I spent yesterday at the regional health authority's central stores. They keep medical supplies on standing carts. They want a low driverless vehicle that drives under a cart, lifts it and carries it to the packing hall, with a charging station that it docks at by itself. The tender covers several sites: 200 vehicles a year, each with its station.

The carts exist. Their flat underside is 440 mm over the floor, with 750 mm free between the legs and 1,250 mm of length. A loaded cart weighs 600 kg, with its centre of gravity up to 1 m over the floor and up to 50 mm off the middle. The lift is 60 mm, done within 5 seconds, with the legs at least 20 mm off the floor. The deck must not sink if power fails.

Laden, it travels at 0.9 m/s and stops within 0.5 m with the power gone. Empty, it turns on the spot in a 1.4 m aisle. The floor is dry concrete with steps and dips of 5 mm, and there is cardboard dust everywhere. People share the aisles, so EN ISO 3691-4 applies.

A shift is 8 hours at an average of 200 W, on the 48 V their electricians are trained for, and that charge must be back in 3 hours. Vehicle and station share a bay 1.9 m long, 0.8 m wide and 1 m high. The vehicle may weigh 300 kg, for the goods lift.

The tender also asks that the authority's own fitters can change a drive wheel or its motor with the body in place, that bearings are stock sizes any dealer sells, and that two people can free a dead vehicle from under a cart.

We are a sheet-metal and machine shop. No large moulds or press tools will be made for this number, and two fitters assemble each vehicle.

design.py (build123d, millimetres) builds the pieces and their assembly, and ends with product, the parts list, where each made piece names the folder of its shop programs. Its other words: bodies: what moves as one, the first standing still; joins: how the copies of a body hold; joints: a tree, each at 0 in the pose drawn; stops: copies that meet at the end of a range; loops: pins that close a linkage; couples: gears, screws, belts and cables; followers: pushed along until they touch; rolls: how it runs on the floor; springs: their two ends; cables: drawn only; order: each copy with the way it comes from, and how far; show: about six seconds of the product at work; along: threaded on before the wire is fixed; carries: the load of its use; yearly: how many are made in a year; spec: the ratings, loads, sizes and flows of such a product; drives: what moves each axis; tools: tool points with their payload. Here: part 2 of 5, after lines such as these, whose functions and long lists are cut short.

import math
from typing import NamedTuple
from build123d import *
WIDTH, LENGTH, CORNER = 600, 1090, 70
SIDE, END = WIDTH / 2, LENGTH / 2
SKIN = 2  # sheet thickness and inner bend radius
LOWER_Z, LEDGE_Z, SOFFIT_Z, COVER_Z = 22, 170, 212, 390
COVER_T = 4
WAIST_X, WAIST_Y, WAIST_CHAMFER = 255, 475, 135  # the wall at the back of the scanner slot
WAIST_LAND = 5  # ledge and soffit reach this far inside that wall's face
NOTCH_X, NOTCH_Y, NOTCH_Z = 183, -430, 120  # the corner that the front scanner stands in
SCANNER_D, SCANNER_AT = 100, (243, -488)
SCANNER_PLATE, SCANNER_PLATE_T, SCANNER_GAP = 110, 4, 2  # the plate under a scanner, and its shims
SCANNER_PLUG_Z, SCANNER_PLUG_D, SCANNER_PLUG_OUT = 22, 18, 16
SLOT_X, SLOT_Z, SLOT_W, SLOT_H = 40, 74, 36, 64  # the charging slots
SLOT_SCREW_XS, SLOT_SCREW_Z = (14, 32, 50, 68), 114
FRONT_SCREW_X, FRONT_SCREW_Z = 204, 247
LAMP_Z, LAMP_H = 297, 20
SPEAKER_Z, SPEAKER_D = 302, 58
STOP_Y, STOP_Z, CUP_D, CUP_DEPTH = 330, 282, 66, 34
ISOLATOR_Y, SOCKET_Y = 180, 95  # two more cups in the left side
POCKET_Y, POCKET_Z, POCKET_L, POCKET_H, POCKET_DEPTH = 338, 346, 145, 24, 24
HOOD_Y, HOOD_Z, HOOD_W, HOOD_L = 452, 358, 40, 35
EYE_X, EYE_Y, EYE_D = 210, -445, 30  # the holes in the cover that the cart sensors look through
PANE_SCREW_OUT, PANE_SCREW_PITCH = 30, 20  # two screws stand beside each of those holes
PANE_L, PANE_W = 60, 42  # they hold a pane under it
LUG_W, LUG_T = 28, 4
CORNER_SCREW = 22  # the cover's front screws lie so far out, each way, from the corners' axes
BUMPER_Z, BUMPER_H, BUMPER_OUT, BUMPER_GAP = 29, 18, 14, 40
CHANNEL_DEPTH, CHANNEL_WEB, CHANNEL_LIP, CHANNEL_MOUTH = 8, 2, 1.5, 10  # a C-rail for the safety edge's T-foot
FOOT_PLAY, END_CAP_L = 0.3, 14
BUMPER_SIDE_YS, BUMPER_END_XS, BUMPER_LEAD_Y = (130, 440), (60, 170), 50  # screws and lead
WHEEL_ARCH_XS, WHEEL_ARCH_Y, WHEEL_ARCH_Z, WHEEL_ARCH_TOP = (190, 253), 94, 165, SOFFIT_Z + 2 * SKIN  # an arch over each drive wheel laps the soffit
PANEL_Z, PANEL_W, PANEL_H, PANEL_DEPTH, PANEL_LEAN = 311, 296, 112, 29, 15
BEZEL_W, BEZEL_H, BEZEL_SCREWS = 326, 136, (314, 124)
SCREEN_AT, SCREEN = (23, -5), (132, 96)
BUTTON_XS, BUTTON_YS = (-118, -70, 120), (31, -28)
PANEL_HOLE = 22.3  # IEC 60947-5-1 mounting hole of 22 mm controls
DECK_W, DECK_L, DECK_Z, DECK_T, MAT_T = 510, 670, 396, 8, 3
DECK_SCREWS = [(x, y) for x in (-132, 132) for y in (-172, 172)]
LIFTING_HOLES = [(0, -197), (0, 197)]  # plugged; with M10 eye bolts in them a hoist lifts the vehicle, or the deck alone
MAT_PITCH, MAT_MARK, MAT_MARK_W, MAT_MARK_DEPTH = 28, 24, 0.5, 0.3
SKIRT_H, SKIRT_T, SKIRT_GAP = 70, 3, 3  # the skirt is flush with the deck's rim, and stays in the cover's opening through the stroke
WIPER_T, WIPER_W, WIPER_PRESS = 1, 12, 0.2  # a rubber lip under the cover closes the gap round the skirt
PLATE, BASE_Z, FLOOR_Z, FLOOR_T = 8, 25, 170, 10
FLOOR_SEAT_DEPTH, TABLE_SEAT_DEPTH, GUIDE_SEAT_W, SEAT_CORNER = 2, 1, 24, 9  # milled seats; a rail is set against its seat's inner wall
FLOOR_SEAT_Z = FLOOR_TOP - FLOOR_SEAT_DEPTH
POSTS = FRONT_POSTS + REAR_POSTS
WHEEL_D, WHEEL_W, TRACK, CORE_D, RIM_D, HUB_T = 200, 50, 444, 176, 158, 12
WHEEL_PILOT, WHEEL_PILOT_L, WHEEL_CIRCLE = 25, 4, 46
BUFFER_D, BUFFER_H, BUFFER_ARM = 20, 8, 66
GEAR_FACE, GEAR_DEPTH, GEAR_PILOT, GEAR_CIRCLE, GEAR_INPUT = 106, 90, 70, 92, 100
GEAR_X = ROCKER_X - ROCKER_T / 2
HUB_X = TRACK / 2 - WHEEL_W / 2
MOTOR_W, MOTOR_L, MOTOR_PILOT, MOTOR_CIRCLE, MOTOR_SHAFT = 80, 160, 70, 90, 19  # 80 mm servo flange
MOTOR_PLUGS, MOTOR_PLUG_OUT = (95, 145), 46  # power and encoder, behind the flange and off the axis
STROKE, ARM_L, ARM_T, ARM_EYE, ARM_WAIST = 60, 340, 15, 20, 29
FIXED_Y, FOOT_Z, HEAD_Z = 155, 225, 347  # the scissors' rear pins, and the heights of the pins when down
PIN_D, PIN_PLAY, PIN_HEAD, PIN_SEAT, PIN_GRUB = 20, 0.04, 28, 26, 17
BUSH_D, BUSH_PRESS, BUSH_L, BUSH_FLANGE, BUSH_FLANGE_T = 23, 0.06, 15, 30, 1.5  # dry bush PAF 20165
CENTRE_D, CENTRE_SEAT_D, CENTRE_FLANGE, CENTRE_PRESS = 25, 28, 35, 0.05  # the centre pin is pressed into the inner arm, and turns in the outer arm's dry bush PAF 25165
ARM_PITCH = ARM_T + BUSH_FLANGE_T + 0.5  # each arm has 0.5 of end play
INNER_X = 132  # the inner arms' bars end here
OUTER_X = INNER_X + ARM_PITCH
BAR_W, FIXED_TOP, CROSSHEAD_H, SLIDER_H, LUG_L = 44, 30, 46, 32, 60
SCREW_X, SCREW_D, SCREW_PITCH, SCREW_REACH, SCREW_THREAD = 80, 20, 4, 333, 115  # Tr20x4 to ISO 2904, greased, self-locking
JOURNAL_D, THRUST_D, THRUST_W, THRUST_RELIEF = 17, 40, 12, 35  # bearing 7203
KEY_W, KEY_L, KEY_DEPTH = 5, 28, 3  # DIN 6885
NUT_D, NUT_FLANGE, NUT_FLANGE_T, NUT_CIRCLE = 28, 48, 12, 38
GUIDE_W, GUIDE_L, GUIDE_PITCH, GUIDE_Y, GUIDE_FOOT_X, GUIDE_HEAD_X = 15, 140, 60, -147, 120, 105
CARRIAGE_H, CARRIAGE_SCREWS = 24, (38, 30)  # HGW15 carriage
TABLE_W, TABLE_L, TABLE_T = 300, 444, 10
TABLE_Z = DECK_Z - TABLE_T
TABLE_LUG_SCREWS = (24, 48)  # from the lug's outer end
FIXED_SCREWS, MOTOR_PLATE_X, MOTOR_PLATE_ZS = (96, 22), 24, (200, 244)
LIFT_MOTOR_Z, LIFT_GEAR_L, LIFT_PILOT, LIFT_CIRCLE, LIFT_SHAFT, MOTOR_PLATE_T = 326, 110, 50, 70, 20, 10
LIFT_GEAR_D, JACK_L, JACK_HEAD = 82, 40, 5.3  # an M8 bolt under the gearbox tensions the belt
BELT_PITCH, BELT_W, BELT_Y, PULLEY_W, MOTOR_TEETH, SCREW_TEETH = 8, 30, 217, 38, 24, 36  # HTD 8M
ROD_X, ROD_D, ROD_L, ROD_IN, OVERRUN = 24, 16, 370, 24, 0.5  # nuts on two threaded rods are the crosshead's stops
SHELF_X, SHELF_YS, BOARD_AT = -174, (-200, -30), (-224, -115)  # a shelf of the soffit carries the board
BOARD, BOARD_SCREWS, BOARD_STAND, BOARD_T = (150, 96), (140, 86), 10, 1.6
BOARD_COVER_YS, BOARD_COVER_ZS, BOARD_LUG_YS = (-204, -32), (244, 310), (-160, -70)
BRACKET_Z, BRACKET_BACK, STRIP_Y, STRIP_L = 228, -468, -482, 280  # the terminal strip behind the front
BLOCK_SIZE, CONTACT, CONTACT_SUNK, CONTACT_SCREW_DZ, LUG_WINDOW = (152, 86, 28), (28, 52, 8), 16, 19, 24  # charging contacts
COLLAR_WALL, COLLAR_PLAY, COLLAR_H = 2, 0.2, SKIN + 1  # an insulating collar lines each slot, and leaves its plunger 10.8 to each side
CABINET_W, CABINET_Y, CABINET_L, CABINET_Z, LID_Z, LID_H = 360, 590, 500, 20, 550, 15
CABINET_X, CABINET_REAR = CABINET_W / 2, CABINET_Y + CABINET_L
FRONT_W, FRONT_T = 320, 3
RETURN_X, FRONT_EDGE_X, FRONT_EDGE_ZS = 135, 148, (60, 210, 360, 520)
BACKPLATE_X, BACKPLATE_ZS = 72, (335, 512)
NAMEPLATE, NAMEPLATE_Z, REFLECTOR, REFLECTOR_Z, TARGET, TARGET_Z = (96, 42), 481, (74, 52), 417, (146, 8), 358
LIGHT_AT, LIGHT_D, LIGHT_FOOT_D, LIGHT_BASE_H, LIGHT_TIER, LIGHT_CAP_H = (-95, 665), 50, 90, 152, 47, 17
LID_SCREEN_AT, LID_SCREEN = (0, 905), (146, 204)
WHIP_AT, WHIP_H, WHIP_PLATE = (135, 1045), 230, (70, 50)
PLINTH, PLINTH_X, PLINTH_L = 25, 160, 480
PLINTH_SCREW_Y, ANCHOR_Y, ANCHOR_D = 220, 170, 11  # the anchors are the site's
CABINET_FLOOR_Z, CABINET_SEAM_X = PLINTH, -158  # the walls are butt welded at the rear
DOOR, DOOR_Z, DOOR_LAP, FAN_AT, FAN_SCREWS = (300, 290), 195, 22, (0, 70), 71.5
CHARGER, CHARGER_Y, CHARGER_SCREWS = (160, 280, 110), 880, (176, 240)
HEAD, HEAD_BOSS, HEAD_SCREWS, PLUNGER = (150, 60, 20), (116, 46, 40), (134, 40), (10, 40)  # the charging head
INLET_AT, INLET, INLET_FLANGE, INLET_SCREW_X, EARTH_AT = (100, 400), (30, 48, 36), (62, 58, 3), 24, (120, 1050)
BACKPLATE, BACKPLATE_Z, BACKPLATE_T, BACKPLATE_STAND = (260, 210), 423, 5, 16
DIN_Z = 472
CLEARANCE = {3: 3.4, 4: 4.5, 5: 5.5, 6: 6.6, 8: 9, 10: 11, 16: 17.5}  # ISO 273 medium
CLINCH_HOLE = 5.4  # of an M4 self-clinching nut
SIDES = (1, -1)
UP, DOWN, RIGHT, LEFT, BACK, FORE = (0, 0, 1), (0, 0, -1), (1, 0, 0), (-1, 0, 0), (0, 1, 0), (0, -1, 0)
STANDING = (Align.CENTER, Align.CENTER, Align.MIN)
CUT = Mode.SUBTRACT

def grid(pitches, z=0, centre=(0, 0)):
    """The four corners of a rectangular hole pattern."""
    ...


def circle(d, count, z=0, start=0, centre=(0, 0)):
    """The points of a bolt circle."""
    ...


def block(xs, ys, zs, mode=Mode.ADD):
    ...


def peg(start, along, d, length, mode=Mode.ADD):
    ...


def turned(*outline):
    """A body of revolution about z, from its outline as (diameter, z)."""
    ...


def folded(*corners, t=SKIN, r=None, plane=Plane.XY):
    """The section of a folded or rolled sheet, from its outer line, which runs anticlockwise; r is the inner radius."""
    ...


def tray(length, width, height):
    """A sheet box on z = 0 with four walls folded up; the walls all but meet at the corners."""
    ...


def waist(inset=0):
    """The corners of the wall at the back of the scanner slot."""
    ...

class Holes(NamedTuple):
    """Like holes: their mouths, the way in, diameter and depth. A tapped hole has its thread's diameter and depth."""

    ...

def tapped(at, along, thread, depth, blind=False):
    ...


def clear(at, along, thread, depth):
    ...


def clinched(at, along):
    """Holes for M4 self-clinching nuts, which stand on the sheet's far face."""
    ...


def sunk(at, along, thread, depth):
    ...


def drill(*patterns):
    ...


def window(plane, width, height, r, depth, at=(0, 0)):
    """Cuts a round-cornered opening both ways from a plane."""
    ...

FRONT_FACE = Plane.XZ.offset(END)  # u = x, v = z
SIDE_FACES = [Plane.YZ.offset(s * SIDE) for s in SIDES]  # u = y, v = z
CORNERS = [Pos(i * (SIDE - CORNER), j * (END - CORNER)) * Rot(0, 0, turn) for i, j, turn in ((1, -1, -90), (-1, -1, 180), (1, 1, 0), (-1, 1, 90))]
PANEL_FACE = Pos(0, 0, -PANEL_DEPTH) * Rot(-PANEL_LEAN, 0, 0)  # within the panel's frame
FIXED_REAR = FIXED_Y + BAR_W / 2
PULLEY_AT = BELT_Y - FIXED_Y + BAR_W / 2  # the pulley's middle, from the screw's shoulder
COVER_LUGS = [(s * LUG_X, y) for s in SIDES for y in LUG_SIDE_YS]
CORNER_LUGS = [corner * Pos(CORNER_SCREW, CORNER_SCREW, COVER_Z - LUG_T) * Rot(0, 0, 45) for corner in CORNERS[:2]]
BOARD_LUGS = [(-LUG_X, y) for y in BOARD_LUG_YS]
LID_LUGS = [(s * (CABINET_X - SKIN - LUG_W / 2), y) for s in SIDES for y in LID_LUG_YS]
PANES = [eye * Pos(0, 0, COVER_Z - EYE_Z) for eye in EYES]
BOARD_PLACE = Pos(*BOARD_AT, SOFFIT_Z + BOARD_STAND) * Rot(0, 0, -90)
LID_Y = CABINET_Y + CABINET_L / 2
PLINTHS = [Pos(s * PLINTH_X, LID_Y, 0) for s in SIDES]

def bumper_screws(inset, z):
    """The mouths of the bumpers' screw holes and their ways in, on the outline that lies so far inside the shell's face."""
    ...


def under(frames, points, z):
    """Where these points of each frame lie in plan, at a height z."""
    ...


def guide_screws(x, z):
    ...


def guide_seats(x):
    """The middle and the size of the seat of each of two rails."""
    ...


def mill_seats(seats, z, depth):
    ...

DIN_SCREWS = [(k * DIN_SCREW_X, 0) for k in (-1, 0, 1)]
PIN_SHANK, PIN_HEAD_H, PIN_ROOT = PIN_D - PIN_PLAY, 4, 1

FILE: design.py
PIN_GROOVE, PIN_GROOVE_D, PIN_GROOVE_W = ARM_PITCH + PIN_GRUB, 18, 6.2
PIN_L = ARM_PITCH + PIN_SEAT - 1
PIN_TIP = 0.8


def headed(head, shank, length, *collar):
    """A pin with its head under z = 0; its shank rises with a round root from the head, or from a collar of this outline."""
    root = collar[-1][1] if collar else 0
    with BuildSketch(Plane.XZ) as section:
        outline = [(0, -PIN_HEAD_H), (head - 1, -PIN_HEAD_H), (head, 0.5 - PIN_HEAD_H), (head, 0), *collar, (shank, root), (shank, length - PIN_TIP), (shank - 2 * PIN_TIP, length), (0, length)]
        Polygon(*[(d / 2, z) for d, z in outline], align=None)
        fillet(section.vertices().sort_by_distance((shank / 2, root, 0))[0], PIN_ROOT)
    revolve(section.sketch, Axis.Z)


def make_arm_pin():
    """z = 0 under the head. A set screw enters the groove."""
    with BuildPart() as pin:
        headed(PIN_HEAD, PIN_SHANK, PIN_L)
        peg((0, 0, PIN_GROOVE - PIN_GROOVE_W / 2), UP, PIN_HEAD, PIN_GROOVE_W, CUT)
        peg((0, 0, PIN_GROOVE - PIN_GROOVE_W / 2), UP, PIN_GROOVE_D, PIN_GROOVE_W)
    return pin.part


CENTRE_L, CENTRE_HEAD, CENTRE_SHANK = ARM_T + ARM_PITCH + 0.25, 34, CENTRE_D - PIN_PLAY
CENTRE_FIT, CENTRE_LEAD_IN = CENTRE_SEAT_D + CENTRE_PRESS, 0.4
CENTRE_TAP = tapped([(0, 0, CENTRE_L)], DOWN, 8, 16, blind=True)


def make_centre_pin():
    """z = 0 under the head. Its collar is fast in the inner arm and takes the joint's couple, so the bush bears a mean of 22 MPa at the start of a rated lift."""
    with BuildPart() as pin:
        headed(CENTRE_HEAD, CENTRE_SHANK, CENTRE_L, (CENTRE_FIT, 0), (CENTRE_FIT, ARM_T - CENTRE_LEAD_IN), (CENTRE_FIT - 2 * CENTRE_LEAD_IN, ARM_T))
        drill(CENTRE_TAP)
    return pin.part


def pin_seats(end, sides=SIDES):
    """The reamed seats of the arm pins in a bar's ends, and their set screws' holes from the front."""
    return [*[Holes([(s * end, 0, 0)], (-s, 0, 0), PIN_D, PIN_SEAT, blind=True, sink=PIN_D + 1, ream=True) for s in sides],
            tapped([(s * (end - PIN_GRUB), -BAR_W / 2, 0) for s in sides], BACK, 6, (BAR_W - PIN_D) / 2 + 2)]


ROD_MOUTHS = [(s * ROD_X, -BAR_W / 2, 0) for s in SIDES]
ROD_TAPS, ROD_HOLES = tapped(ROD_MOUTHS, BACK, ROD_D, ROD_IN + 4, blind=True), clear(ROD_MOUTHS, BACK, ROD_D, BAR_W)
FIXED_SUNK = 30
FIXED_BOLTS = clear(grid(FIXED_SCREWS, FIXED_TOP), DOWN, 8, FIXED_TOP + FOOT_Z - FLOOR_SEAT_Z)
JACK_TAP = tapped([(0, 0, FIXED_TOP)], DOWN, 8, 26, blind=True)
FIXED_HOLES = [*pin_seats(INNER_X), Holes(FIXED_BOLTS.at, DOWN, 15, FIXED_SUNK, blind=True), FIXED_BOLTS,
               tapped([(s * MOTOR_PLATE_X, BAR_W / 2, z - FOOT_Z) for s in SIDES for z in MOTOR_PLATE_ZS], FORE, 8, 16, blind=True)]


def make_fixed_bar():
    """About the axis of the rear feet. It carries the screws' bearings and the stop rods, so their pull stays out of the chassis."""
    with BuildPart() as bar:
        block((-INNER_X, INNER_X), (-BAR_W / 2, BAR_W / 2), (FLOOR_SEAT_Z - FOOT_Z, FIXED_TOP))
        for j in SIDES:
            mouths = [(s * SCREW_X, j * BAR_W / 2, 0) for s in SIDES]
            drill(Holes(mouths, (0, -j, 0), THRUST_D, THRUST_W, sink=THRUST_D + 1), Holes(mouths, (0, -j, 0), THRUST_RELIEF, BAR_W / 2))
        drill(ROD_TAPS, JACK_TAP, *FIXED_HOLES)
    return bar.part


def carriage_screws(x, z):
    return [p for s in SIDES for p in grid(CARRIAGE_SCREWS, z, (s * x, 0))]


NUT_BORES = Holes([(s * SCREW_X, -BAR_W / 2, 0) for s in SIDES], BACK, NUT_D, BAR_W, sink=NUT_D + 1)
CROSSHEAD_HOLES = [*pin_seats(OUTER_X), clear(carriage_screws(GUIDE_FOOT_X, CROSSHEAD_H / 2), DOWN, 5, CROSSHEAD_H),
                   tapped([(x, -BAR_W / 2, z) for s in SIDES for x, z, _ in circle(NUT_CIRCLE, 4, 0, 45, (s * SCREW_X, 0))], BACK, 5, 11, blind=True)]


def make_crosshead():
    with BuildPart() as bar:
        Box(2 * OUTER_X, BAR_W, CROSSHEAD_H)
        drill(NUT_BORES, ROD_HOLES, *CROSSHEAD_HOLES)
    return bar.part


SLIDER_HOLES = [*pin_seats(INNER_X), clear(carriage_screws(GUIDE_HEAD_X, -SLIDER_H / 2), UP, 5, SLIDER_H)]


def make_slider():
    with BuildPart() as bar:
        Box(2 * INNER_X, BAR_W, SLIDER_H)
        drill(*SLIDER_HOLES)
    return bar.part


TABLE_LUG_HOLES = [pin_seats(0, (1,))[0], tapped([(-PIN_GRUB, 0, -BAR_W / 2)], UP, 6, (BAR_W - PIN_D) / 2 + 2),
                   tapped([(-x, 0, TABLE_Z - HEAD_Z) for x in TABLE_LUG_SCREWS], DOWN, 8, 17, blind=True)]


def make_table_lug():
    """x = 0 at its outer end, on the axis of the pin."""
    with BuildPart() as lug:
        block((-LUG_L, 0), (-BAR_W / 2, BAR_W / 2), (-BAR_W / 2, TABLE_Z - HEAD_Z))
        drill(*TABLE_LUG_HOLES)
    return lug.part


SCREW_RELIEF_D, SCREW_RELIEF_W, LOCK_RELIEF_D, LOCK_RELIEF_W = 15, 6, 15.4, 2
LOCK_NUT_AT = PULLEY_AT + PULLEY_W / 2
JOURNAL_L, SCREW_END = LOCK_NUT_AT - LOCK_RELIEF_W, LOCK_NUT_AT + 10
SCREW_RUNOUT = SCREW_THREAD - SCREW_REACH


def make_lift_screw():
    """z = 0 at the shoulder: Tr20x4 at the far end. Bearings and pulley sit on one plain journal; the M17x1 thread lies beyond them, where the belt bends nothing."""
    with BuildPart() as screw:
        turned((0, -SCREW_REACH), (SCREW_D - 5, -SCREW_REACH), (SCREW_D, 2.5 - SCREW_REACH), (SCREW_D, SCREW_RUNOUT), (SCREW_RELIEF_D, SCREW_RUNOUT),
               (SCREW_RELIEF_D, SCREW_RUNOUT + SCREW_RELIEF_W), (SCREW_D, SCREW_RUNOUT + SCREW_RELIEF_W), (SCREW_D, 0), (JOURNAL_D, 0), (JOURNAL_D, JOURNAL_L),
               (LOCK_RELIEF_D, JOURNAL_L), (LOCK_RELIEF_D, JOURNAL_L + LOCK_RELIEF_W), (JOURNAL_D, JOURNAL_L + LOCK_RELIEF_W), (JOURNAL_D, SCREW_END - 1),
               (JOURNAL_D - 2, SCREW_END), (0, SCREW_END))
        with BuildSketch(Plane.YZ.offset(JOURNAL_D / 2 - KEY_DEPTH)):
            with Locations((0, PULLEY_AT)):
                SlotOverall(KEY_L, KEY_W, rotation=90)
        extrude(amount=KEY_DEPTH, mode=CUT)
    return screw.part


SLEEVE_BORE, SLEEVE_D, SLEEVE_L = JOURNAL_D + 0.1, 24, PULLEY_AT - PULLEY_W / 2 - BAR_W


def make_pulley_spacer():
    return make_ring(SLEEVE_BORE, SLEEVE_D, SLEEVE_L)


NUT_BODY = NUT_D - 0.04
NIPPLE_TAP = tapped([(0, NUT_FLANGE / 2, NUT_FLANGE_T / 2)], FORE, 6, (NUT_FLANGE - SCREW_D) / 2 + 1)  # grease goes through it to the thread
NUT_SCREWS = clear(circle(NUT_CIRCLE, 4, NUT_FLANGE_T, 45), DOWN, 5, NUT_FLANGE_T)


def make_lift_nut():
    """z = 0 under the flange; Tr20x4 right through."""
    with BuildPart() as nut:
        turned((SCREW_D, -BAR_W), (NUT_BODY - 1.6, -BAR_W), (NUT_BODY, 0.8 - BAR_W), (NUT_BODY, 0), (NUT_FLANGE, 0), (NUT_FLANGE, NUT_FLANGE_T), (SCREW_D, NUT_FLANGE_T))
        drill(NUT_SCREWS, NIPPLE_TAP)
    return nut.part


MOTOR_PLATE_HOLES = [clear(circle(LIFT_CIRCLE, 4, 0, 45), UP, 6, MOTOR_PLATE_T)]


def make_motor_plate():
    """About the lift motor's axis, y up. Its slots let it rise to tension the belt, and drop to free it."""
    low, rise, drop = MOTOR_PLATE_ZS[0] - LIFT_MOTOR_Z - 14, 3, 8
    with BuildPart() as plate:
        with BuildSketch():
            with Locations((0, (low + 46) / 2)):
                RectangleRounded(92, 46 - low, 12)
            Circle(LIFT_PILOT / 2 + 0.15, mode=CUT)
            with Locations(*[(s * MOTOR_PLATE_X, z - LIFT_MOTOR_Z + (drop - rise) / 2) for s in SIDES for z in MOTOR_PLATE_ZS]):
                SlotCenterToCenter(rise + drop, CLEARANCE[8], rotation=90, mode=CUT)
        extrude(amount=MOTOR_PLATE_T)
        drill(*MOTOR_PLATE_HOLES)
    return plate.part


TABLE_SEATS = guide_seats(GUIDE_HEAD_X)
TABLE_SEAT_HOLES = tapped(guide_screws(GUIDE_HEAD_X, TABLE_SEAT_DEPTH), UP, 4, TABLE_T - TABLE_SEAT_DEPTH)
TABLE_HOLES = [
    tapped([(x, y, TABLE_T) for x, y in DECK_SCREWS], DOWN, 8, TABLE_T),
    sunk([(s * (OUTER_X - x), FIXED_Y, TABLE_T) for s in SIDES for x in TABLE_LUG_SCREWS], DOWN, 8, TABLE_T),
]


def make_lift_table():
    with BuildPart() as table:
        with BuildSketch():
            RectangleRounded(TABLE_W, TABLE_L, 15)
            with Locations((0, -10)):
                RectangleRounded(140, 290, 30, mode=CUT)
            with Locations(*LIFTING_HOLES):
                Circle(6, mode=CUT)
        extrude(amount=TABLE_T)
        mill_seats(TABLE_SEATS, 0, TABLE_SEAT_DEPTH)
        drill(*TABLE_HOLES, TABLE_SEAT_HOLES)
    return table.part


# ---------------------------------------------------------------- deck

DECK_HOLES = [sunk([(x, y, DECK_T) for x, y in DECK_SCREWS], DOWN, 8, DECK_T), tapped([(x, y, DECK_T) for x, y in LIFTING_HOLES], DOWN, 10, DECK_T)]


def make_deck():
    with BuildPart() as deck:
        with BuildSketch():
            RectangleRounded(DECK_W, DECK_L, 6)
        extrude(amount=DECK_T)
        drill(*DECK_HOLES)
    return deck.part


def make_deck_skirt():
    """One half; it closes the gap under the raised deck."""
    x, y = DECK_W / 2, DECK_L / 2
    with BuildPart() as skirt:
        extrude(folded((x, 0), (x, y), (-x, y), (-x, 0), t=SKIRT_T), SKIRT_H, dir=UP)
    return skirt.part


MAT_COLUMNS, MAT_ROWS = int(DECK_W / MAT_PITCH), int(DECK_L / MAT_PITCH)
MAT_MARKS = [  # the middle and the slant of each mark of the chequer tread
    ((x, y), 45 * (-1) ** (i + j)) for i in range(MAT_COLUMNS) for j in range(MAT_ROWS)
    for x, y in [((i - (MAT_COLUMNS - 1) / 2) * MAT_PITCH, (j - (MAT_ROWS - 1) / 2) * MAT_PITCH)] if min(math.dist((x, y), p) for p in DECK_SCREWS + LIFTING_HOLES) > MAT_MARK
]


def make_deck_mat():
    with BuildPart() as mat:
        with BuildSketch():
            RectangleRounded(DECK_W, DECK_L, 6)
            with Locations(*DECK_SCREWS, *LIFTING_HOLES):
                Circle(10, mode=CUT)
        extrude(amount=MAT_T)
        with Locations(*[Pos(*middle, MAT_T) * Rot(0, 0, slant) for middle, slant in MAT_MARKS]):
            Box(MAT_MARK, MAT_MARK_W, 2 * MAT_MARK_DEPTH, mode=CUT)
    return mat.part


# ---------------------------------------------------------------- shells; the bands stand at their heights over the floor


def band(z0, z1):
    """A strip rolled round the four corners, and butt welded at the rear."""
    with BuildSketch(Plane.XY.offset(z0)) as section:
        RectangleRounded(WIDTH, LENGTH, CORNER)
        RectangleRounded(WIDTH - 2 * SKIN, LENGTH - 2 * SKIN, CORNER - SKIN, mode=CUT)
        with Locations((0, END)):
            Rectangle(0.2, 4 * SKIN, mode=CUT)
    extrude(section.sketch, z1 - z0)


SLOT_SCREWS = [(s * x, SLOT_SCREW_Z) for s in SIDES for x in SLOT_SCREW_XS]


def notches(z0, z1):
    for s in SIDES:
        block((s * NOTCH_X, s * WIDTH), (-s * LENGTH, s * NOTCH_Y), (z0, z1), CUT)


END_CAP_Y = (BUMPER_GAP + END_CAP_L) / 2
BUMPER_CLINCHES = [clinched(at, along) for at, along in bumper_screws(0, BUMPER_Z)]
END_CAP_CLINCHES = [clinched([(s * SIDE, j * END_CAP_Y, BUMPER_Z) for j in SIDES], (-s, 0, 0)) for s in SIDES]


def make_lower_band():
    with BuildPart() as shell:
        band(LOWER_Z, LEDGE_Z)
        notches(NOTCH_Z, LEDGE_Z)
        for s in SIDES:
            for x in (SLOT_X, -SLOT_X):
                window(Plane.XZ.offset(s * END), SLOT_W, SLOT_H, 2, SKIN, (x, SLOT_Z))
            drill(clear([(x, -s * END, z) for x, z in SLOT_SCREWS], (0, s, 0), 3, SKIN), Holes([(s * SIDE, -s * BUMPER_LEAD_Y, BUMPER_Z)], (-s, 0, 0), 7, SKIN))
        drill(*BUMPER_CLINCHES, *END_CAP_CLINCHES)
    return shell.part


def inner_ring():
    """Ledge and soffit: they fill the band, and are open inside the waist but for an ear at each post."""
    with BuildSketch() as ring:
        RectangleRounded(WIDTH - 2 * SKIN, LENGTH - 2 * SKIN, CORNER - SKIN)
        Polygon(*waist(WAIST_LAND), align=None, mode=CUT)
        for x, y in POSTS:
            with Locations(Pos(x, y) * Rot(0, 0, math.copysign(90, y) if abs(y) > WAIST_Y - WAIST_CHAMFER else 90 - math.copysign(90, x))):
                with Locations((12, 0)):
                    SlotCenterToCenter(24, 22)
                Circle(4, mode=CUT)
    return ring.sketch


def make_ledge():
    with BuildPart() as ledge:
        extrude(inner_ring(), SKIN)
        notches(0, SKIN)
        block((SKIN - WAIST_X, WAIST_X - SKIN), (-WHEEL_D / 2, WHEEL_D / 2), (0, SKIN), CUT)  # a wheel slides so far off its pilot
    return ledge.part


def make_waist_wall():
    """One half."""
    with BuildPart() as wall:
        extrude(folded((0, -WAIST_Y), *waist()[:4], (0, WAIST_Y)), SOFFIT_Z - LEDGE_Z, dir=UP)
    return wall.part


SCANNER_SCREWS = (44, 44)
SHIMS = [(-46, -46), (-46, 46), (46, 46)]
SCANNER_PLATE_HOLES = [sunk(grid(SCANNER_SCREWS), UP, 4, SCANNER_PLATE_T), clear([(x, y, SCANNER_PLATE_T) for x, y in SHIMS], DOWN, 4, SCANNER_PLATE_T)]
WELL_CLINCHES = [clinched([(SCANNER_AT[0] + x, SCANNER_AT[1] + y, 0) for x, y in SHIMS], DOWN)]


def make_scanner_plate():
    """Its three shims are peeled to level it. With their screws out, it slides out of the side of the vehicle with the scanner on it."""
    with BuildPart() as plate:
        with BuildSketch() as outline:
            Rectangle(SCANNER_PLATE, SCANNER_PLATE)
            fillet(outline.vertices().sort_by_distance((SCANNER_PLATE, -SCANNER_PLATE, 0))[0], CORNER - SKIN)
            fillet([v for v in outline.vertices() if abs(v.X) == abs(v.Y)], 4)
        extrude(amount=SCANNER_PLATE_T)
        drill(*SCANNER_PLATE_HOLES)
    return plate.part


def make_scanner_well():
    """Floor and two walls of a scanner's corner; z = 0 on the floor's top."""
    x, y, height, bend = NOTCH_X - SKIN, NOTCH_Y + SKIN, LEDGE_Z - SKIN - NOTCH_Z, 2 * SKIN + 1
    with BuildPart() as well:
        extrude(folded((x, height), (x, -SKIN), (SIDE, -SKIN), plane=Plane.XZ.offset(bend - y)), END + y, dir=FORE)
        extrude(folded((-END, -SKIN), (y, -SKIN), (y, height), plane=Plane.YZ.offset(x + bend)), SIDE - x, dir=RIGHT)
        block((x, x + SKIN), (y - bend, y - SKIN - 0.3), (bend - SKIN, height))
        block((x + SKIN, x + bend), (y - SKIN, y), (bend - SKIN, height))
        with BuildSketch():
            RectangleRounded(WIDTH - 2 * SKIN, LENGTH - 2 * SKIN, CORNER - SKIN)
        extrude(amount=height, both=True, mode=Mode.INTERSECT)
        drill(Holes([(x, SCANNER_AT[1], SCANNER_GAP + SCANNER_PLATE_T + SCANNER_PLUG_Z)], RIGHT, SCANNER_PLUG_D + 6, SKIN), *WELL_CLINCHES)
    return well.part


STANDOFFS = under([BOARD_PLACE], grid(BOARD_SCREWS), SOFFIT_Z)


def make_soffit():
    with BuildPart() as soffit:
        extrude(inner_ring(), SKIN)
        block((-WAIST_X, SHELF_X), SHELF_YS, (0, SKIN))
        block((WAIST_LAND - WAIST_X, 1 - WHEEL_ARCH_XS[0]), (-WHEEL_ARCH_Y - 1, 0), (0, SKIN), CUT)
        drill(Holes([(x, y, 0) for x, y, _ in STANDOFFS], UP, 4.2, SKIN))
    return soffit.part


def make_wheel_arch():
    """It keeps what the tread throws from the board and the lift's screws."""
    (inner, outer), y, low, top, bend = WHEEL_ARCH_XS, WHEEL_ARCH_Y, WHEEL_ARCH_Z, WHEEL_ARCH_TOP, 2 * SKIN + 1
    with BuildPart() as arch:
        extrude(folded((outer, top), (inner, top), (inner, low), plane=Plane.XZ), y - bend, both=True)
        extrude(folded((y, low), (y, top), (-y, top), (-y, low), plane=Plane.YZ.offset(inner + bend)), outer - inner - 2 * bend, dir=RIGHT)
        block((inner, inner + SKIN), (-y, y), (low, top - bend))
        for s in SIDES:
            block((inner + SKIN + 0.5, inner + bend), (s * y, s * (y - SKIN)), (low, top - bend))
    return arch.part


def make_board_cover():
    """A roof and an inner wall over the board; the leads come in at its ends."""
    (front, rear), (low, top), x = BOARD_COVER_YS, BOARD_COVER_ZS, SHELF_X + SKIN
    with BuildPart() as cover:
        extrude(folded((x, low), (x, top), (SKIN + 1 - SIDE, top), plane=Plane.XZ.offset(-rear)), rear - front, dir=FORE)
        drill(clear([(x, y, top) for x, y in BOARD_LUGS], DOWN, 4, SKIN))
    return cover.part


UPPER_CLINCHES = [clinched([(x, -END, z) for x, z, _ in grid(BEZEL_SCREWS, 0, (0, PANEL_Z))], BACK)]
BARREL_D, SPEAKER_THREAD = 18, 45


def make_upper_band():
    with BuildPart() as shell:
        band(SOFFIT_Z, COVER_Z)
        window(FRONT_FACE, PANEL_W + 2 * SKIN + 2, PANEL_H + 2 * SKIN + 2, 2, SKIN, (0, PANEL_Z))
        with Locations(*CORNERS):
            block((0, CORNER), (0, CORNER), (LAMP_Z - LAMP_H / 2, LAMP_Z + LAMP_H / 2), CUT)
            peg((0, CORNER, LAMP_Z), FORE, LAMP_H, 2 * SKIN, CUT)
            peg((CORNER, 0, LAMP_Z), LEFT, LAMP_H, 2 * SKIN, CUT)
        for s, face in zip(SIDES, SIDE_FACES):
            window(face, POCKET_L, POCKET_H, 3, SKIN, (POCKET_Y, POCKET_Z))
            for y, z, d in ((STOP_Y, STOP_Z, CUP_D), (0, SPEAKER_Z, SPEAKER_THREAD + 0.5), (HOOD_Y, HOOD_Z, BARREL_D + 0.5)):
                peg((s * SIDE, y, z), (-s, 0, 0), d, SKIN, CUT)
        for y in (ISOLATOR_Y, SOCKET_Y):
            peg((-SIDE, y, STOP_Z), RIGHT, CUP_D, SKIN, CUT)
        drill(clear([(s * FRONT_SCREW_X, -END, FRONT_SCREW_Z) for s in SIDES], BACK, 4, SKIN), *UPPER_CLINCHES)
    return shell.part


LUG_HOLES = [tapped([(0, 0, LUG_T)], DOWN, 4, LUG_T)]


def make_cover_lug():
    with BuildPart() as lug:
        with BuildSketch():
            RectangleRounded(LUG_W, LUG_W, 2)
        extrude(amount=LUG_T)
        drill(*LUG_HOLES)
    return lug.part


def make_corner_lug():
    """About its screw; x points into a front corner of the band."""
    with BuildPart() as lug:
        with BuildSketch():
            with Locations(((CORNER - LUG_W) / 2, 0)):
                RectangleRounded(CORNER, LUG_W, 2)
            with Locations((-CORNER_SCREW * math.sqrt(2), 0)):
                Circle(CORNER - SKIN, mode=Mode.INTERSECT)
        extrude(amount=LUG_T)
        drill(*LUG_HOLES)
    return lug.part


def make_sensor_lug():
    """About the cart sensor's axis."""
    reach = END - SKIN + EYE_Y
    with BuildPart() as lug:
        with BuildSketch():
            with Locations((0, -reach / 2)):
                Rectangle(32, reach)
            Circle(16)
            Circle(BARREL_D / 2 + 0.25, mode=CUT)
        extrude(amount=LUG_T)
    return lug.part


CUP_BEND = 3.5


def make_stop_cup():
    """z = 0 on the inside of its floor."""
    r = CUP_D / 2
    with BuildPart() as cup:
        revolve(folded((PANEL_HOLE / 2, -SKIN), (r + SKIN, -SKIN), (r + SKIN, CUP_DEPTH - SKIN), r=CUP_BEND, plane=Plane.XZ), Axis.Z)
    return cup.part


ANTENNA_X, ANTENNA_THREAD = 50, 6


def make_antenna_pocket():
    with BuildPart() as pocket:
        tray(POCKET_L + 2 * SKIN, POCKET_H + 2 * SKIN, POCKET_DEPTH)
        drill(Holes([(ANTENNA_X, 0, 0)], UP, ANTENNA_THREAD + 0.5, SKIN))
    return pocket.part

def make_sensor_hood():
    with BuildPart() as hood:
        with BuildSketch():
            RectangleRounded(HOOD_W, HOOD_W, 2 * SKIN)
            RectangleRounded(HOOD_W - 2 * SKIN, HOOD_W - 2 * SKIN, SKIN, mode=CUT)
        extrude(amount=HOOD_L)
    return hood.part


LENS_T = 3


def make_hood_window():
    with BuildPart() as pane:
        with BuildSketch():
            RectangleRounded(HOOD_W, HOOD_W, 2 * SKIN)
        extrude(amount=LENS_T)
    return pane.part


PANE_SCREWS = [(PANE_SCREW_OUT, s * PANE_SCREW_PITCH / 2, 0) for s in SIDES]


def make_sensor_pane():
    """z = 0 against the cover, about the cart sensor's axis. It keeps dirt from falling through the hole."""
    with BuildPart() as pane:
        with BuildSketch():
            with Locations(((PANE_L - PANE_W) / 2, 0)):
                RectangleRounded(PANE_L, PANE_W, 4)
        extrude(amount=-LENS_T)
        drill(clear(PANE_SCREWS, DOWN, 4, LENS_T))
    return pane.part


def corner_strip(r, t, reach, height):
    """A strip of outer radius r round a corner of the shell, about that corner's axis."""
    extrude(folded((r, -reach), (r, r), (-reach, r), t=t, r=r - t), height / 2, both=True)


def make_lamp_lens():
    with BuildPart() as lens:
        corner_strip(CORNER - SKIN, LENS_T, LAMP_H / 2 + 8, LAMP_H + 14)
    return lens.part


COVER_HOLES = [sunk([(x, y, COVER_T) for x, y in COVER_LUGS] + under(CORNER_LUGS, [(0, 0)], COVER_T), DOWN, 4, COVER_T), sunk(under(PANES, PANE_SCREWS, COVER_T), DOWN, 4, COVER_T)]


def make_top_cover():
    """It lifts off over the deck."""
    with BuildPart() as cover:
        with BuildSketch():
            RectangleRounded(WIDTH, LENGTH, CORNER)
            RectangleRounded(DECK_W + 2 * SKIRT_GAP, DECK_L + 2 * SKIRT_GAP, 2 * SKIRT_T + SKIRT_GAP, mode=CUT)
            with Locations(*[(s * EYE_X, s * EYE_Y) for s in SIDES]):
                Circle(EYE_D / 2, mode=CUT)
        extrude(amount=COVER_T)
        drill(*COVER_HOLES)
    return cover.part


def make_deck_wiper():
    """It is bonded under the cover, and its free edge wipes the deck's skirt."""
    with BuildPart() as wiper:
        with BuildSketch():
            for out, mode in ((WIPER_W, Mode.ADD), (-WIPER_PRESS, CUT)):
                RectangleRounded(DECK_W + 2 * out, DECK_L + 2 * out, 2 * SKIRT_T + out, mode=mode)
        extrude(amount=WIPER_T)
    return wiper.part


def screen_screws(size):
    return (size[0] - 11, size[1] - 30)


def screen_holes(size, centre, thread, plane):
    window(plane, size[0] - 20, size[1] - 16, 2, SKIN, centre)
    drill(clear([plane.from_local_coords(p) for p in grid(screen_screws(size), 0, centre)], tuple(-plane.z_dir), thread, SKIN))


BUTTONS = [(x, y, 0) for y in BUTTON_YS for x in BUTTON_XS]


def make_control_plate():
    """z = 0 in the shell's front face, y up; the leaning face is folded from one blank with its four walls."""
    lean, x, y = math.radians(PANEL_LEAN), PANEL_W / 2 + SKIN, PANEL_H / 2 + SKIN
    back, face = PANEL_DEPTH + SKIN / math.cos(lean), Plane(PANEL_FACE)
    with BuildPart() as plate:
        extrude(folded((-y, 0), (-y, y * math.tan(lean) - back), (y, -y * math.tan(lean) - back), (y, 0), plane=Plane.YZ), x - 2 * SKIN - 1, both=True)
        across = Plane(face.origin, face.x_dir, -face.y_dir)
        extrude(folded((-x, SKIN + 1), (-x, -SKIN), (x, -SKIN), (x, SKIN + 1), plane=across), PANEL_H / 2 - 3, both=True)
        edge, foot = PANEL_H / 2 - 0.3, (SKIN + 1) / math.cos(lean) - PANEL_DEPTH
        with BuildSketch(Plane.YZ.offset(x - SKIN), Plane.YZ.offset(-x)):
            Polygon((-edge, 0), (-edge, foot + edge * math.tan(lean)), (edge, foot - edge * math.tan(lean)), (edge, 0), align=None)
        extrude(amount=SKIN, dir=RIGHT)
        screen_holes(SCREEN, SCREEN_AT, 3, face)
        drill(Holes([face.from_local_coords(p) for p in BUTTONS], tuple(-face.z_dir), PANEL_HOLE, SKIN))
    return plate.part


def make_panel_bezel():
    with BuildPart() as bezel:
        with BuildSketch():
            RectangleRounded(BEZEL_W, BEZEL_H, 5)
            RectangleRounded(PANEL_W, PANEL_H, 1, mode=CUT)
        extrude(amount=SKIN)
        drill(clear(grid(BEZEL_SCREWS), UP, 4, SKIN))
    return bezel.part


STRIP_SCREWS = [(s * (STRIP_L / 2 - 6), STRIP_Y) for s in SIDES]
BRACKET_CLINCHES = [clinched([(s * FRONT_SCREW_X, SKIN - END, FRONT_SCREW_Z) for s in SIDES], BACK), clinched([(x, y, BRACKET_Z + SKIN) for x, y in STRIP_SCREWS], DOWN)]


def make_terminal_bracket():
    """It hangs on the two screws beside the control recess."""
    front, x = SKIN - END, FRONT_SCREW_X + 14
    with BuildPart() as bracket:
        extrude(folded((front, FRONT_SCREW_Z + 10), (front, BRACKET_Z), (BRACKET_BACK, BRACKET_Z), plane=Plane.YZ), x, both=True)
        block((28 - x, x - 28), (front, front + 12), (BRACKET_Z, FRONT_SCREW_Z + 10), CUT)
        drill(*BRACKET_CLINCHES)
    return bracket.part


BLOCK_RISE = 5  # the block's middle lies so far over the slots'
COLLAR = (SLOT_W - 2 * COLLAR_PLAY, SLOT_H - 2 * COLLAR_PLAY, 2)  # width, height and corner radius
CONTACT_POCKET = (COLLAR[0] - 2 * COLLAR_WALL, COLLAR[1] - 2 * COLLAR_WALL, 5.5)
CONTACT_SCREWS = [(s * SLOT_X, j * CONTACT_SCREW_DZ) for s in SIDES for j in SIDES]
CONTACT_BLOCK_HOLES = [tapped([(x, z - SLOT_Z, 0) for x, z in SLOT_SCREWS], DOWN, 3, 10, blind=True),
                       clear([(x, y, -CONTACT_SUNK) for x, y in CONTACT_SCREWS], DOWN, 5, BLOCK_SIZE[2] - CONTACT_SUNK),
                       Holes([(s * SLOT_X, 0, -CONTACT_SUNK) for s in SIDES], DOWN, LUG_WINDOW, BLOCK_SIZE[2] - CONTACT_SUNK)]


def make_contact_block():
    """z = 0 against the inside of the lower band, y up from the slots' middle. Each lead's lug lies on the copper, in a window."""
    with BuildPart() as insulator:
        with Locations((0, BLOCK_RISE, -BLOCK_SIZE[2] / 2)):
            Box(*BLOCK_SIZE)
        with BuildSketch():
            with GridLocations(2 * SLOT_X, 0, 2, 1):
                RectangleRounded(*COLLAR)
        extrude(amount=COLLAR_H)
        for s in SIDES:
            window(Plane.XY, *CONTACT_POCKET, CONTACT_SUNK, (s * SLOT_X, 0))
        drill(*CONTACT_BLOCK_HOLES)
    return insulator.part


CONTACT_HOLES = [tapped([(0, j * CONTACT_SCREW_DZ, CONTACT[2]) for j in (-1, 0, 1)], DOWN, 5, CONTACT[2])]


def make_charging_contact():
    with BuildPart() as contact:
        Box(*CONTACT, align=STANDING)
        drill(*CONTACT_HOLES)
    return contact.part


# ---------------------------------------------------------------- bumpers; z = 0 at their middle height

CHANNEL_HOOK = CHANNEL_DEPTH - CHANNEL_LIP
CHANNEL = [(0, -BUMPER_H / 2), (CHANNEL_DEPTH, -BUMPER_H / 2), (CHANNEL_DEPTH, -CHANNEL_MOUTH / 2), (CHANNEL_HOOK, -CHANNEL_MOUTH / 2), (CHANNEL_HOOK, CHANNEL_LIP - BUMPER_H / 2),
           (CHANNEL_WEB, CHANNEL_LIP - BUMPER_H / 2)]
CHANNEL += [(u, -v) for u, v in CHANNEL[::-1]]  # outward from the shell, and up


def bumper_line(short=0):
    """The corners of the shell's front half, so far short of a bumper's ends."""
    return [(SIDE, -BUMPER_GAP / 2 - short), (SIDE, -END), (-SIDE, -END), (-SIDE, -BUMPER_GAP / 2 - short)]


def along_shell(section, short=0):
    """Sweeps a section, given outward from the shell's right side, round the front half of the shell."""
    corners = bumper_line(short)
    with BuildLine(mode=Mode.PRIVATE) as path:
        FilletPolyline(*corners, radius=CORNER)
    sweep(Plane((*corners[0], 0), RIGHT, FORE) * section, path.wire())


CHANNEL_HOLES = [  # drilled from the bottom of the groove
    *[Holes([p for p in at if p[1] < 0], along, 5, CHANNEL_WEB) for at, along in bumper_screws(-CHANNEL_WEB, 0)[:3]],
    *[Holes([(s * (SIDE + CHANNEL_WEB), -END_CAP_Y, 0)], (-s, 0, 0), 5, CHANNEL_WEB) for s in SIDES],
    Holes([(SIDE + CHANNEL_WEB, -BUMPER_LEAD_Y, 0)], LEFT, 6, CHANNEL_WEB),
]


def make_bumper_channel():
    with BuildSketch() as section:
        Polygon(*CHANNEL, align=None)
    with BuildPart() as channel:
        along_shell(section.sketch)
        drill(*CHANNEL_HOLES)
    return channel.part


# ---------------------------------------------------------------- charging station; wrap, side and front stand at their heights over the floor

FRONT_EDGE = [(s * FRONT_EDGE_X, z) for s in SIDES for z in FRONT_EDGE_ZS]
DOOR_SCREWS = [(s * (DOOR[0] - DOOR_LAP) / 2, j * (DOOR[1] - DOOR_LAP) / 2) for s in SIDES for j in (-1, 0, 1)]
RETURN_CLINCHES = [clinched([(s * FRONT_EDGE_X, CABINET_Y + FRONT_T, z) for z in FRONT_EDGE_ZS], BACK) for s in SIDES]
WRAP_CLINCHES = [RETURN_CLINCHES[0], clinched([*[(x, CABINET_REAR, DOOR_Z + z) for x, z in DOOR_SCREWS], *[(INLET_AT[0] + s * INLET_SCREW_X, CABINET_REAR, INLET_AT[1]) for s in SIDES]], FORE)]


def cabinet_wall(s):
    """A side with its front return, and the rear as far as the seam."""
    x, front = s * CABINET_X, CABINET_Y + FRONT_T
    outline = [(s * RETURN_X, front), (x, front), (x, CABINET_REAR), (CABINET_SEAM_X, CABINET_REAR)][::s]
    extrude(folded(*outline, plane=Plane.XY.offset(CABINET_Z)), LID_Z - SKIN - CABINET_Z, dir=UP)


def make_cabinet_wrap():
    with BuildPart() as wrap:
        cabinet_wall(1)
        window(Plane.XZ.offset(-CABINET_REAR), DOOR[0] - 2 * DOOR_LAP, DOOR[1] - 2 * DOOR_LAP, 10, SKIN, (0, DOOR_Z))
        window(Plane.XZ.offset(-CABINET_REAR), INLET[0] + 1, INLET[1] + 1, 1, SKIN, INLET_AT)
        drill(*WRAP_CLINCHES)
    return wrap.part


def make_cabinet_side():
    with BuildPart() as side:
        cabinet_wall(-1)
        drill(RETURN_CLINCHES[1])
    return side.part


PLINTH_HOLES = [tapped([(0, s * PLINTH_SCREW_Y, PLINTH) for s in SIDES], DOWN, 6, 14, blind=True), Holes([(0, s * ANCHOR_Y, PLINTH) for s in SIDES], DOWN, ANCHOR_D, PLINTH)]


def make_plinth_bar():
    with BuildPart() as bar:
        Box(PLINTH, PLINTH_L, PLINTH, align=STANDING)
        drill(*PLINTH_HOLES)
    return bar.part


CABINET_FLOOR_CLINCHES = [clinched(grid(CHARGER_SCREWS, SKIN, (0, CHARGER_Y)), DOWN)]


def make_cabinet_floor():
    front, rear = CABINET_Y + FRONT_T + SKIN, CABINET_REAR - SKIN
    with BuildPart() as floor:
        with BuildSketch():
            with Locations((0, (front + rear) / 2)):
                RectangleRounded(CABINET_W - 2 * SKIN, rear - front, 3)
        extrude(amount=SKIN)
        screws, anchors = (under(PLINTHS, h.at, 0) for h in PLINTH_HOLES)
        drill(clear(screws, UP, 6, SKIN), Holes(anchors, UP, ANCHOR_D + 1, SKIN), Holes([(*EARTH_AT, 0)], UP, 4, SKIN), *CABINET_FLOOR_CLINCHES)
    return floor.part


BACKPLATE_SCREWS = [(s * BACKPLATE_X, z) for s in SIDES for z in BACKPLATE_ZS]


def make_cabinet_front():
    with BuildPart() as front:
        with BuildSketch():
            with Locations((0, (CABINET_Z + LID_Z - SKIN) / 2)):
                RectangleRounded(FRONT_W, LID_Z - SKIN - CABINET_Z - 1, 3)
            with Locations((0, SLOT_Z)):
                RectangleRounded(HEAD_BOSS[0] + 1, HEAD_BOSS[1] + 1, 1, mode=CUT)
        extrude(amount=FRONT_T)
        drill(clear([*grid(HEAD_SCREWS, 0, (0, SLOT_Z)), *[(x, z, 0) for x, z in FRONT_EDGE + BACKPLATE_SCREWS]], UP, 4, FRONT_T))
    return front.part


def make_plaque(size, t):
    with BuildPart() as plaque:
        with BuildSketch():
            RectangleRounded(*size, 2)
        extrude(amount=t)
    return plaque.part


def make_name_plate():
    return make_plaque(NAMEPLATE, 1)


LIGHT_SCREWS, WHIP_THREAD = 64, 12


def make_cabinet_lid():
    """z = 0 on its top."""
    light, whip = (LIGHT_AT[0], LIGHT_AT[1] - LID_Y), (WHIP_AT[0], WHIP_AT[1] - LID_Y)
    with BuildPart() as lid:
        tray(CABINET_W + 4 * SKIN, CABINET_L + 4 * SKIN, LID_H)
        mirror(about=Plane.XY, mode=Mode.REPLACE)
        screen_holes(LID_SCREEN, (LID_SCREEN_AT[0], LID_SCREEN_AT[1] - LID_Y), 4, Plane.XY)
        drill(clear([*circle(LIGHT_SCREWS, 3, 0, 90, light), *[(x, y - LID_Y, 0) for x, y in LID_LUGS]], DOWN, 4, SKIN), Holes([(*light, 0)], DOWN, 16, SKIN),
              Holes([(*whip, 0)], DOWN, WHIP_THREAD + 0.5, SKIN))
    return lid.part


def make_antenna_plate():
    with BuildPart() as plate:
        with BuildSketch():
            RectangleRounded(*WHIP_PLATE, 4)
            Circle(WHIP_THREAD / 2 + 0.25, mode=CUT)
        extrude(amount=SKIN)
    return plate.part


def make_service_door():
    """z points into the cabinet, y is up; air enters low and leaves through the fan."""
    with BuildPart() as door:
        with BuildSketch():
            RectangleRounded(*DOOR, 8)
            with Locations(FAN_AT):
                with GridLocations(0, 9, 1, 7):
                    SlotOverall(60, 5, mode=CUT)
            with Locations((0, -75)):
                with GridLocations(75, 12, 3, 5):
                    SlotOverall(60, 5, mode=CUT)
        extrude(amount=SKIN)
        drill(clear([*[(x, y, 0) for x, y in DOOR_SCREWS], *grid((FAN_SCREWS, FAN_SCREWS), 0, FAN_AT)], UP, 4, SKIN))
    return door.part


BACKPLATE_TAPS = [tapped([(x, z, 0) for x, z in [*BACKPLATE_SCREWS, *[(x, DIN_Z) for x, _ in DIN_SCREWS]]], UP, 4, BACKPLATE_T)]


def make_backplate():
    with BuildPart() as plate:
        with BuildSketch():
            with Locations((0, BACKPLATE_Z)):
                RectangleRounded(*BACKPLATE, 6)
        extrude(amount=BACKPLATE_T)
        drill(*BACKPLATE_TAPS)
    return plate.part


def make_io_board():
    """The bare board."""
    with BuildPart() as board:
        with BuildSketch():
            RectangleRounded(*BOARD, 3)
        extrude(amount=BOARD_T)
        drill(Holes(grid(BOARD_SCREWS), UP, 3.2, BOARD_T))
    return board.part


# ---------------------------------------------------------------- standard parts

HEADS = {  # diameter and height of the head, and its key, by thread
    "ISO4762": {3: (5.5, 3, 2.5), 4: (7, 4, 3), 5: (8.5, 5, 4), 6: (10, 6, 5), 8: (13, 8, 6)},
    "ISO7380": {3: (5.7, 1.65, 2), 4: (7.6, 2.2, 2.5), 5: (9.5, 2.75, 3), 6: (10.5, 3.3, 4)},
    "ISO10642": {4: (8.96, 0, 2.5), 6: (13.44, 0, 4), 8: (17.92, 0, 5)},
    "ISO4026": {5: (5, 0, 2.5), 6: (6, 0, 3), 10: (10, 0, 5)},
}


def hexagon(across, z0, z1, mode=Mode.ADD):
    with BuildSketch(Plane.XY.offset(z0)) as section:
        RegularPolygon(across / 2, 6, major_radius=False)
    extrude(section.sketch, z1 - z0, mode=mode)


def make_screw(standard, d, length):
    head, height, key = HEADS[standard][d]
    top = {
        "ISO4762": [(d, 0), (head, 0), (head, 0.9 * height), (head - 0.2 * height, height)],
        "ISO7380": [(d, 0), (head, 0), (head, 0.15 * height), (0.85 * head, 0.55 * height), (0.5 * head, height)],
        "ISO10642": [(d, (d - head) / 2), (head, 0)],
        "ISO4026": [(d, 0)],
    }[standard]
    with BuildPart() as screw:
        turned((0, -length), (d - 1, -length), (d, 0.5 - length), *top, (0, height))
        hexagon(key, height - 0.55 * key, height, CUT)
    return screw.part


def make_ring(bore, d, t):
    """Washers, bearing rings and plain spacers."""
    with BuildPart() as ring:
        turned((bore, 0), (d, 0), (d, t), (bore, t))
    return ring.part


def make_nut(thread, across, t):
    with BuildPart() as nut:
        hexagon(across, 0, t)
        Cylinder(thread / 2, t, align=STANDING, mode=CUT)
    return nut.part


def make_pane_nut():
    """ISO 10511 M4: its nylon insert locks it, since thread lock would crack the acrylic."""
    with BuildPart() as nut:
        add(make_nut(4, 7, 3.2))
        turned((4, 3.2), (6.6, 3.2), (5.6, 5), (4, 5))
    return nut.part


def make_jack_bolt():
    with BuildPart() as bolt:
        hexagon(13, 0, JACK_HEAD)
        peg((0, 0, 0), DOWN, 8, JACK_L)
    return bolt.part


NIPPLE_THREAD = 5.5


def make_grease_nipple():
    """DIN 71412 A, M6."""
    with BuildPart() as nipple:
        turned((0, -NIPPLE_THREAD), (6, -NIPPLE_THREAD), (6, 0), (4.5, 3), (4.5, 6), (6.5, 7.5), (4.5, 10), (0, 10))
        hexagon(7, 0, 3)
    return nipple.part


def make_clinch_nut():
    return make_round((4, -0.9), (CLINCH_HOLE, -0.9), (CLINCH_HOLE, 0), (7.9, 0), (7.9, 2), (4, 2))


def make_round(*outline):
    """A bought part that is a plain body of revolution."""
    with BuildPart() as part:
        turned(*outline)
    return part.part


def make_slab(size, r=2):
    with BuildPart() as slab:
        with BuildSketch():
            RectangleRounded(*size[:2], r)
        extrude(amount=size[2])
    return slab.part


LOCK_NUT_T = 8


def make_lock_nut():
    """A slotted M17x1 nut, whose face touches the bearing's inner ring only."""
    with BuildPart() as nut:
        turned((JOURNAL_D, 0), (24, 0), (28, 2), (28, LOCK_NUT_T), (JOURNAL_D, LOCK_NUT_T))
        with PolarLocations(14, 4):
            Box(4, 4, 2 * LOCK_NUT_T, mode=CUT)
    return nut.part


def make_bush(bore, d, flange):
    return make_round((bore + 2, -BUSH_FLANGE_T), (flange, -BUSH_FLANGE_T), (flange, 0), (d + BUSH_PRESS, 0), (d + BUSH_PRESS, BUSH_L - 0.6), (d - 0.6, BUSH_L), (bore + 1.2, BUSH_L), (bore, BUSH_L - 0.6),
                      (bore, 1 - BUSH_FLANGE_T))


def make_buffer():
    return make_round((0, -PLATE), (6, -PLATE), (6, 0), (BUFFER_D, 0), (BUFFER_D, BUFFER_H), (0, BUFFER_H))


def make_key():
    with BuildPart() as key:
        with BuildSketch():
            SlotOverall(KEY_L, KEY_W)
        extrude(amount=KEY_W)
    return key.part


# ---------------------------------------------------------------- bought drive parts

MOTOR_FLANGE_T, MOTOR_SHAFT_L = 10, 35
ROTOR_D, ROTOR_START, ROTOR_L, ROTOR_END = 42, 28, 56, 145
MOTOR_BOLTS = circle(MOTOR_CIRCLE, 4, -MOTOR_FLANGE_T, 45)


def make_servo_motor():
    """z = 0 on the flange; stator, brake and encoder follow toward -z, with the plugs toward +x."""
    with BuildPart() as motor:
        with BuildSketch():
            RectangleRounded(MOTOR_W, MOTOR_W, 5)
        extrude(amount=-MOTOR_FLANGE_T)
        for z0, z1, w in ((MOTOR_FLANGE_T, 102, MOTOR_W), (102, 104, MOTOR_W - 4), (104, 132, MOTOR_W), (132, MOTOR_L, MOTOR_W - 8)):
            with BuildSketch(Plane.XY.offset(-z1)):
                Rectangle(w, w)
                with PolarLocations(MOTOR_CIRCLE / 2 + 8, 4, 45):
                    Circle(15, mode=CUT)
            extrude(amount=z1 - z0)
        Cylinder(MOTOR_PILOT / 2, 3, align=STANDING)
        for behind, d in zip(MOTOR_PLUGS, (20, 16)):
            peg((0, 0, -behind), RIGHT, d, MOTOR_PLUG_OUT)
        peg((0, 0, 3), DOWN, MOTOR_SHAFT + 0.2, ROTOR_END + 3.2, CUT)
        peg((0, 0, 0.2 - ROTOR_START), DOWN, ROTOR_D + 1, ROTOR_L + 0.4, CUT)
        drill(clear(MOTOR_BOLTS, UP, 6, MOTOR_FLANGE_T))
    return motor.part


def make_motor_shaft():
    with BuildPart() as shaft:
        peg((0, 0, -ROTOR_END), UP, MOTOR_SHAFT, ROTOR_END + MOTOR_SHAFT_L)
        peg((0, 0, -ROTOR_START), DOWN, ROTOR_D, ROTOR_L)
        block((0, MOTOR_SHAFT / 2 + 2.5), (-3, 3), (7, 32))
    return shaft.part


def motor_flange(face):
    """The 80 mm flange of a gearbox, on a face whose z points into the gearbox."""
    with BuildSketch(face) as outline:
        RectangleRounded(MOTOR_W, MOTOR_W, 5)
    extrude(outline.sketch, 16)
    for d, depth in ((MOTOR_PILOT + 0.04, 4), (36.2, 44.2), (12.2, COUPLING_L + 1)):
        peg(face.origin, face.z_dir, d, depth, CUT)
    peg(face.origin + face.z_dir * (INPUT_BEARING[0] - 0.1), face.z_dir, 28.2, INPUT_BEARING[1] - INPUT_BEARING[0] + 0.2, CUT)


def motor_taps(face):
    return tapped([tuple(face.from_local_coords(p)) for p in circle(MOTOR_CIRCLE, 4, 0, 45)], tuple(face.z_dir), 6, 16)


COUPLING_L, INPUT_BEARING, OUTPUT_D = 79, (50, 58), 40
WHEEL_INPUT, LIFT_INPUT = Plane((0, GEAR_INPUT, -GEAR_DEPTH / 2), RIGHT, FORE), Plane.XY.offset(-LIFT_GEAR_L)
WHEEL_GEAR_TAPS = [tapped(circle(GEAR_CIRCLE, 8, 0, 22.5), DOWN, 8, 18), motor_taps(WHEEL_INPUT)]
LIFT_GEAR_TAPS = [tapped(circle(LIFT_CIRCLE, 4, 0, 45), DOWN, 6, 14), motor_taps(LIFT_INPUT)]
FLANGE_Z, FLANGE_D = HUB_X - GEAR_X, 62
FLANGE_TAPS = [tapped(circle(WHEEL_CIRCLE, 6, FLANGE_Z), DOWN, 8, 18)]


def make_wheel_gearbox():
    """z is the wheel's axis, 0 on the face that is screwed to the rocker."""
    with BuildPart() as case:
        with BuildSketch() as outline:
            Rectangle(GEAR_FACE, GEAR_FACE)
            chamfer(outline.vertices(), 14)
        extrude(amount=-GEAR_DEPTH)
        Cylinder(GEAR_PILOT / 2 - 0.02, FLANGE_Z - 8, align=STANDING)
        peg(WHEEL_INPUT.origin, FORE, 76, GEAR_INPUT - GEAR_FACE / 2)
        motor_flange(WHEEL_INPUT)
        peg((0, 0, -70.2), UP, OUTPUT_D + 0.2, 120, CUT)
        peg((0, 0, FLANGE_Z - 22.2), UP, FLANGE_D + 0.2, 22.2, CUT)
        drill(*WHEEL_GEAR_TAPS)
    return case.part


def make_wheel_flange():
    with BuildPart() as output:
        turned((0, -70), (OUTPUT_D, -70), (OUTPUT_D, FLANGE_Z - 22), (FLANGE_D, FLANGE_Z - 22), (FLANGE_D, FLANGE_Z), (WHEEL_PILOT - 0.04, FLANGE_Z), (WHEEL_PILOT - 0.04, FLANGE_Z + WHEEL_PILOT_L),
               (0, FLANGE_Z + WHEEL_PILOT_L))
        drill(*FLANGE_TAPS)
    return output.part


def make_input_shaft():
    """A gearbox's keyed input hub and pinion shaft with its bearing, in the motor's frame."""
    with BuildPart() as hub:
        turned((MOTOR_SHAFT, 4.5), (36, 4.5), (36, 44), (12, 44), (12, COUPLING_L), (0, COUPLING_L), (0, MOTOR_SHAFT_L + 1), (MOTOR_SHAFT, MOTOR_SHAFT_L + 1))
        peg((0, 0, INPUT_BEARING[0]), UP, 28, INPUT_BEARING[1] - INPUT_BEARING[0])
        block((0, MOTOR_SHAFT / 2 + 2.8), (-3, 3), (0, MOTOR_SHAFT_L), CUT)
    return hub.part


SUN_PILOT = 12  # the sun gear stands so far in the planet carrier
LIFT_OUT_BACK, LIFT_OUT_END = COUPLING_L - SUN_PILOT - LIFT_GEAR_L, BELT_Y - FIXED_REAR + PULLEY_W / 2


def make_lift_gearbox():
    with BuildPart() as case:
        turned((0, -LIFT_GEAR_L), (76, -LIFT_GEAR_L), (76, -70), (LIFT_GEAR_D, -70), (LIFT_GEAR_D, 0), (LIFT_PILOT, 0), (LIFT_PILOT, 4), (0, 4))
        motor_flange(LIFT_INPUT)
        peg((0, 0, LIFT_OUT_BACK - 0.2), UP, 25.2, LIFT_GEAR_L, CUT)
        drill(*LIFT_GEAR_TAPS)
    return case.part


def make_lift_output():
    with BuildPart() as shaft:
        turned((0, LIFT_OUT_BACK), (25, LIFT_OUT_BACK), (25, 6), (LIFT_SHAFT, 6), (LIFT_SHAFT, LIFT_OUT_END), (0, LIFT_OUT_END))
        peg((0, 0, LIFT_OUT_BACK), UP, 12.2, SUN_PILOT + 0.2, CUT)
        block((0, LIFT_SHAFT / 2 + 2.5), (-3, 3), (LIFT_OUT_END - PULLEY_W + 3, LIFT_OUT_END - 3))
    return shaft.part


def tip_radius(teeth):
    return teeth * BELT_PITCH / 2 / math.pi - 0.7


def make_pulley(teeth, bore, key_w, key_out):
    """About its middle; a set screw bears on the key, toward +x."""
    r = tip_radius(teeth)
    with BuildPart() as pulley:
        with BuildSketch():
            Circle(r)
            with PolarLocations(r - 0.8, teeth):
                Circle(2.5, mode=CUT)
        extrude(amount=PULLEY_W / 2 - 2, both=True)
        for s in SIDES:
            peg((0, 0, s * (PULLEY_W / 2 - 2)), (0, 0, s), 2 * r + 7, 2)
        Cylinder(bore / 2, PULLEY_W, mode=CUT)
        block((0, bore / 2 + key_out + 0.3), (-key_w / 2, key_w / 2), (-PULLEY_W, PULLEY_W), CUT)
        peg((0, 0, 0), RIGHT, 5, r, CUT)
    return pulley.part
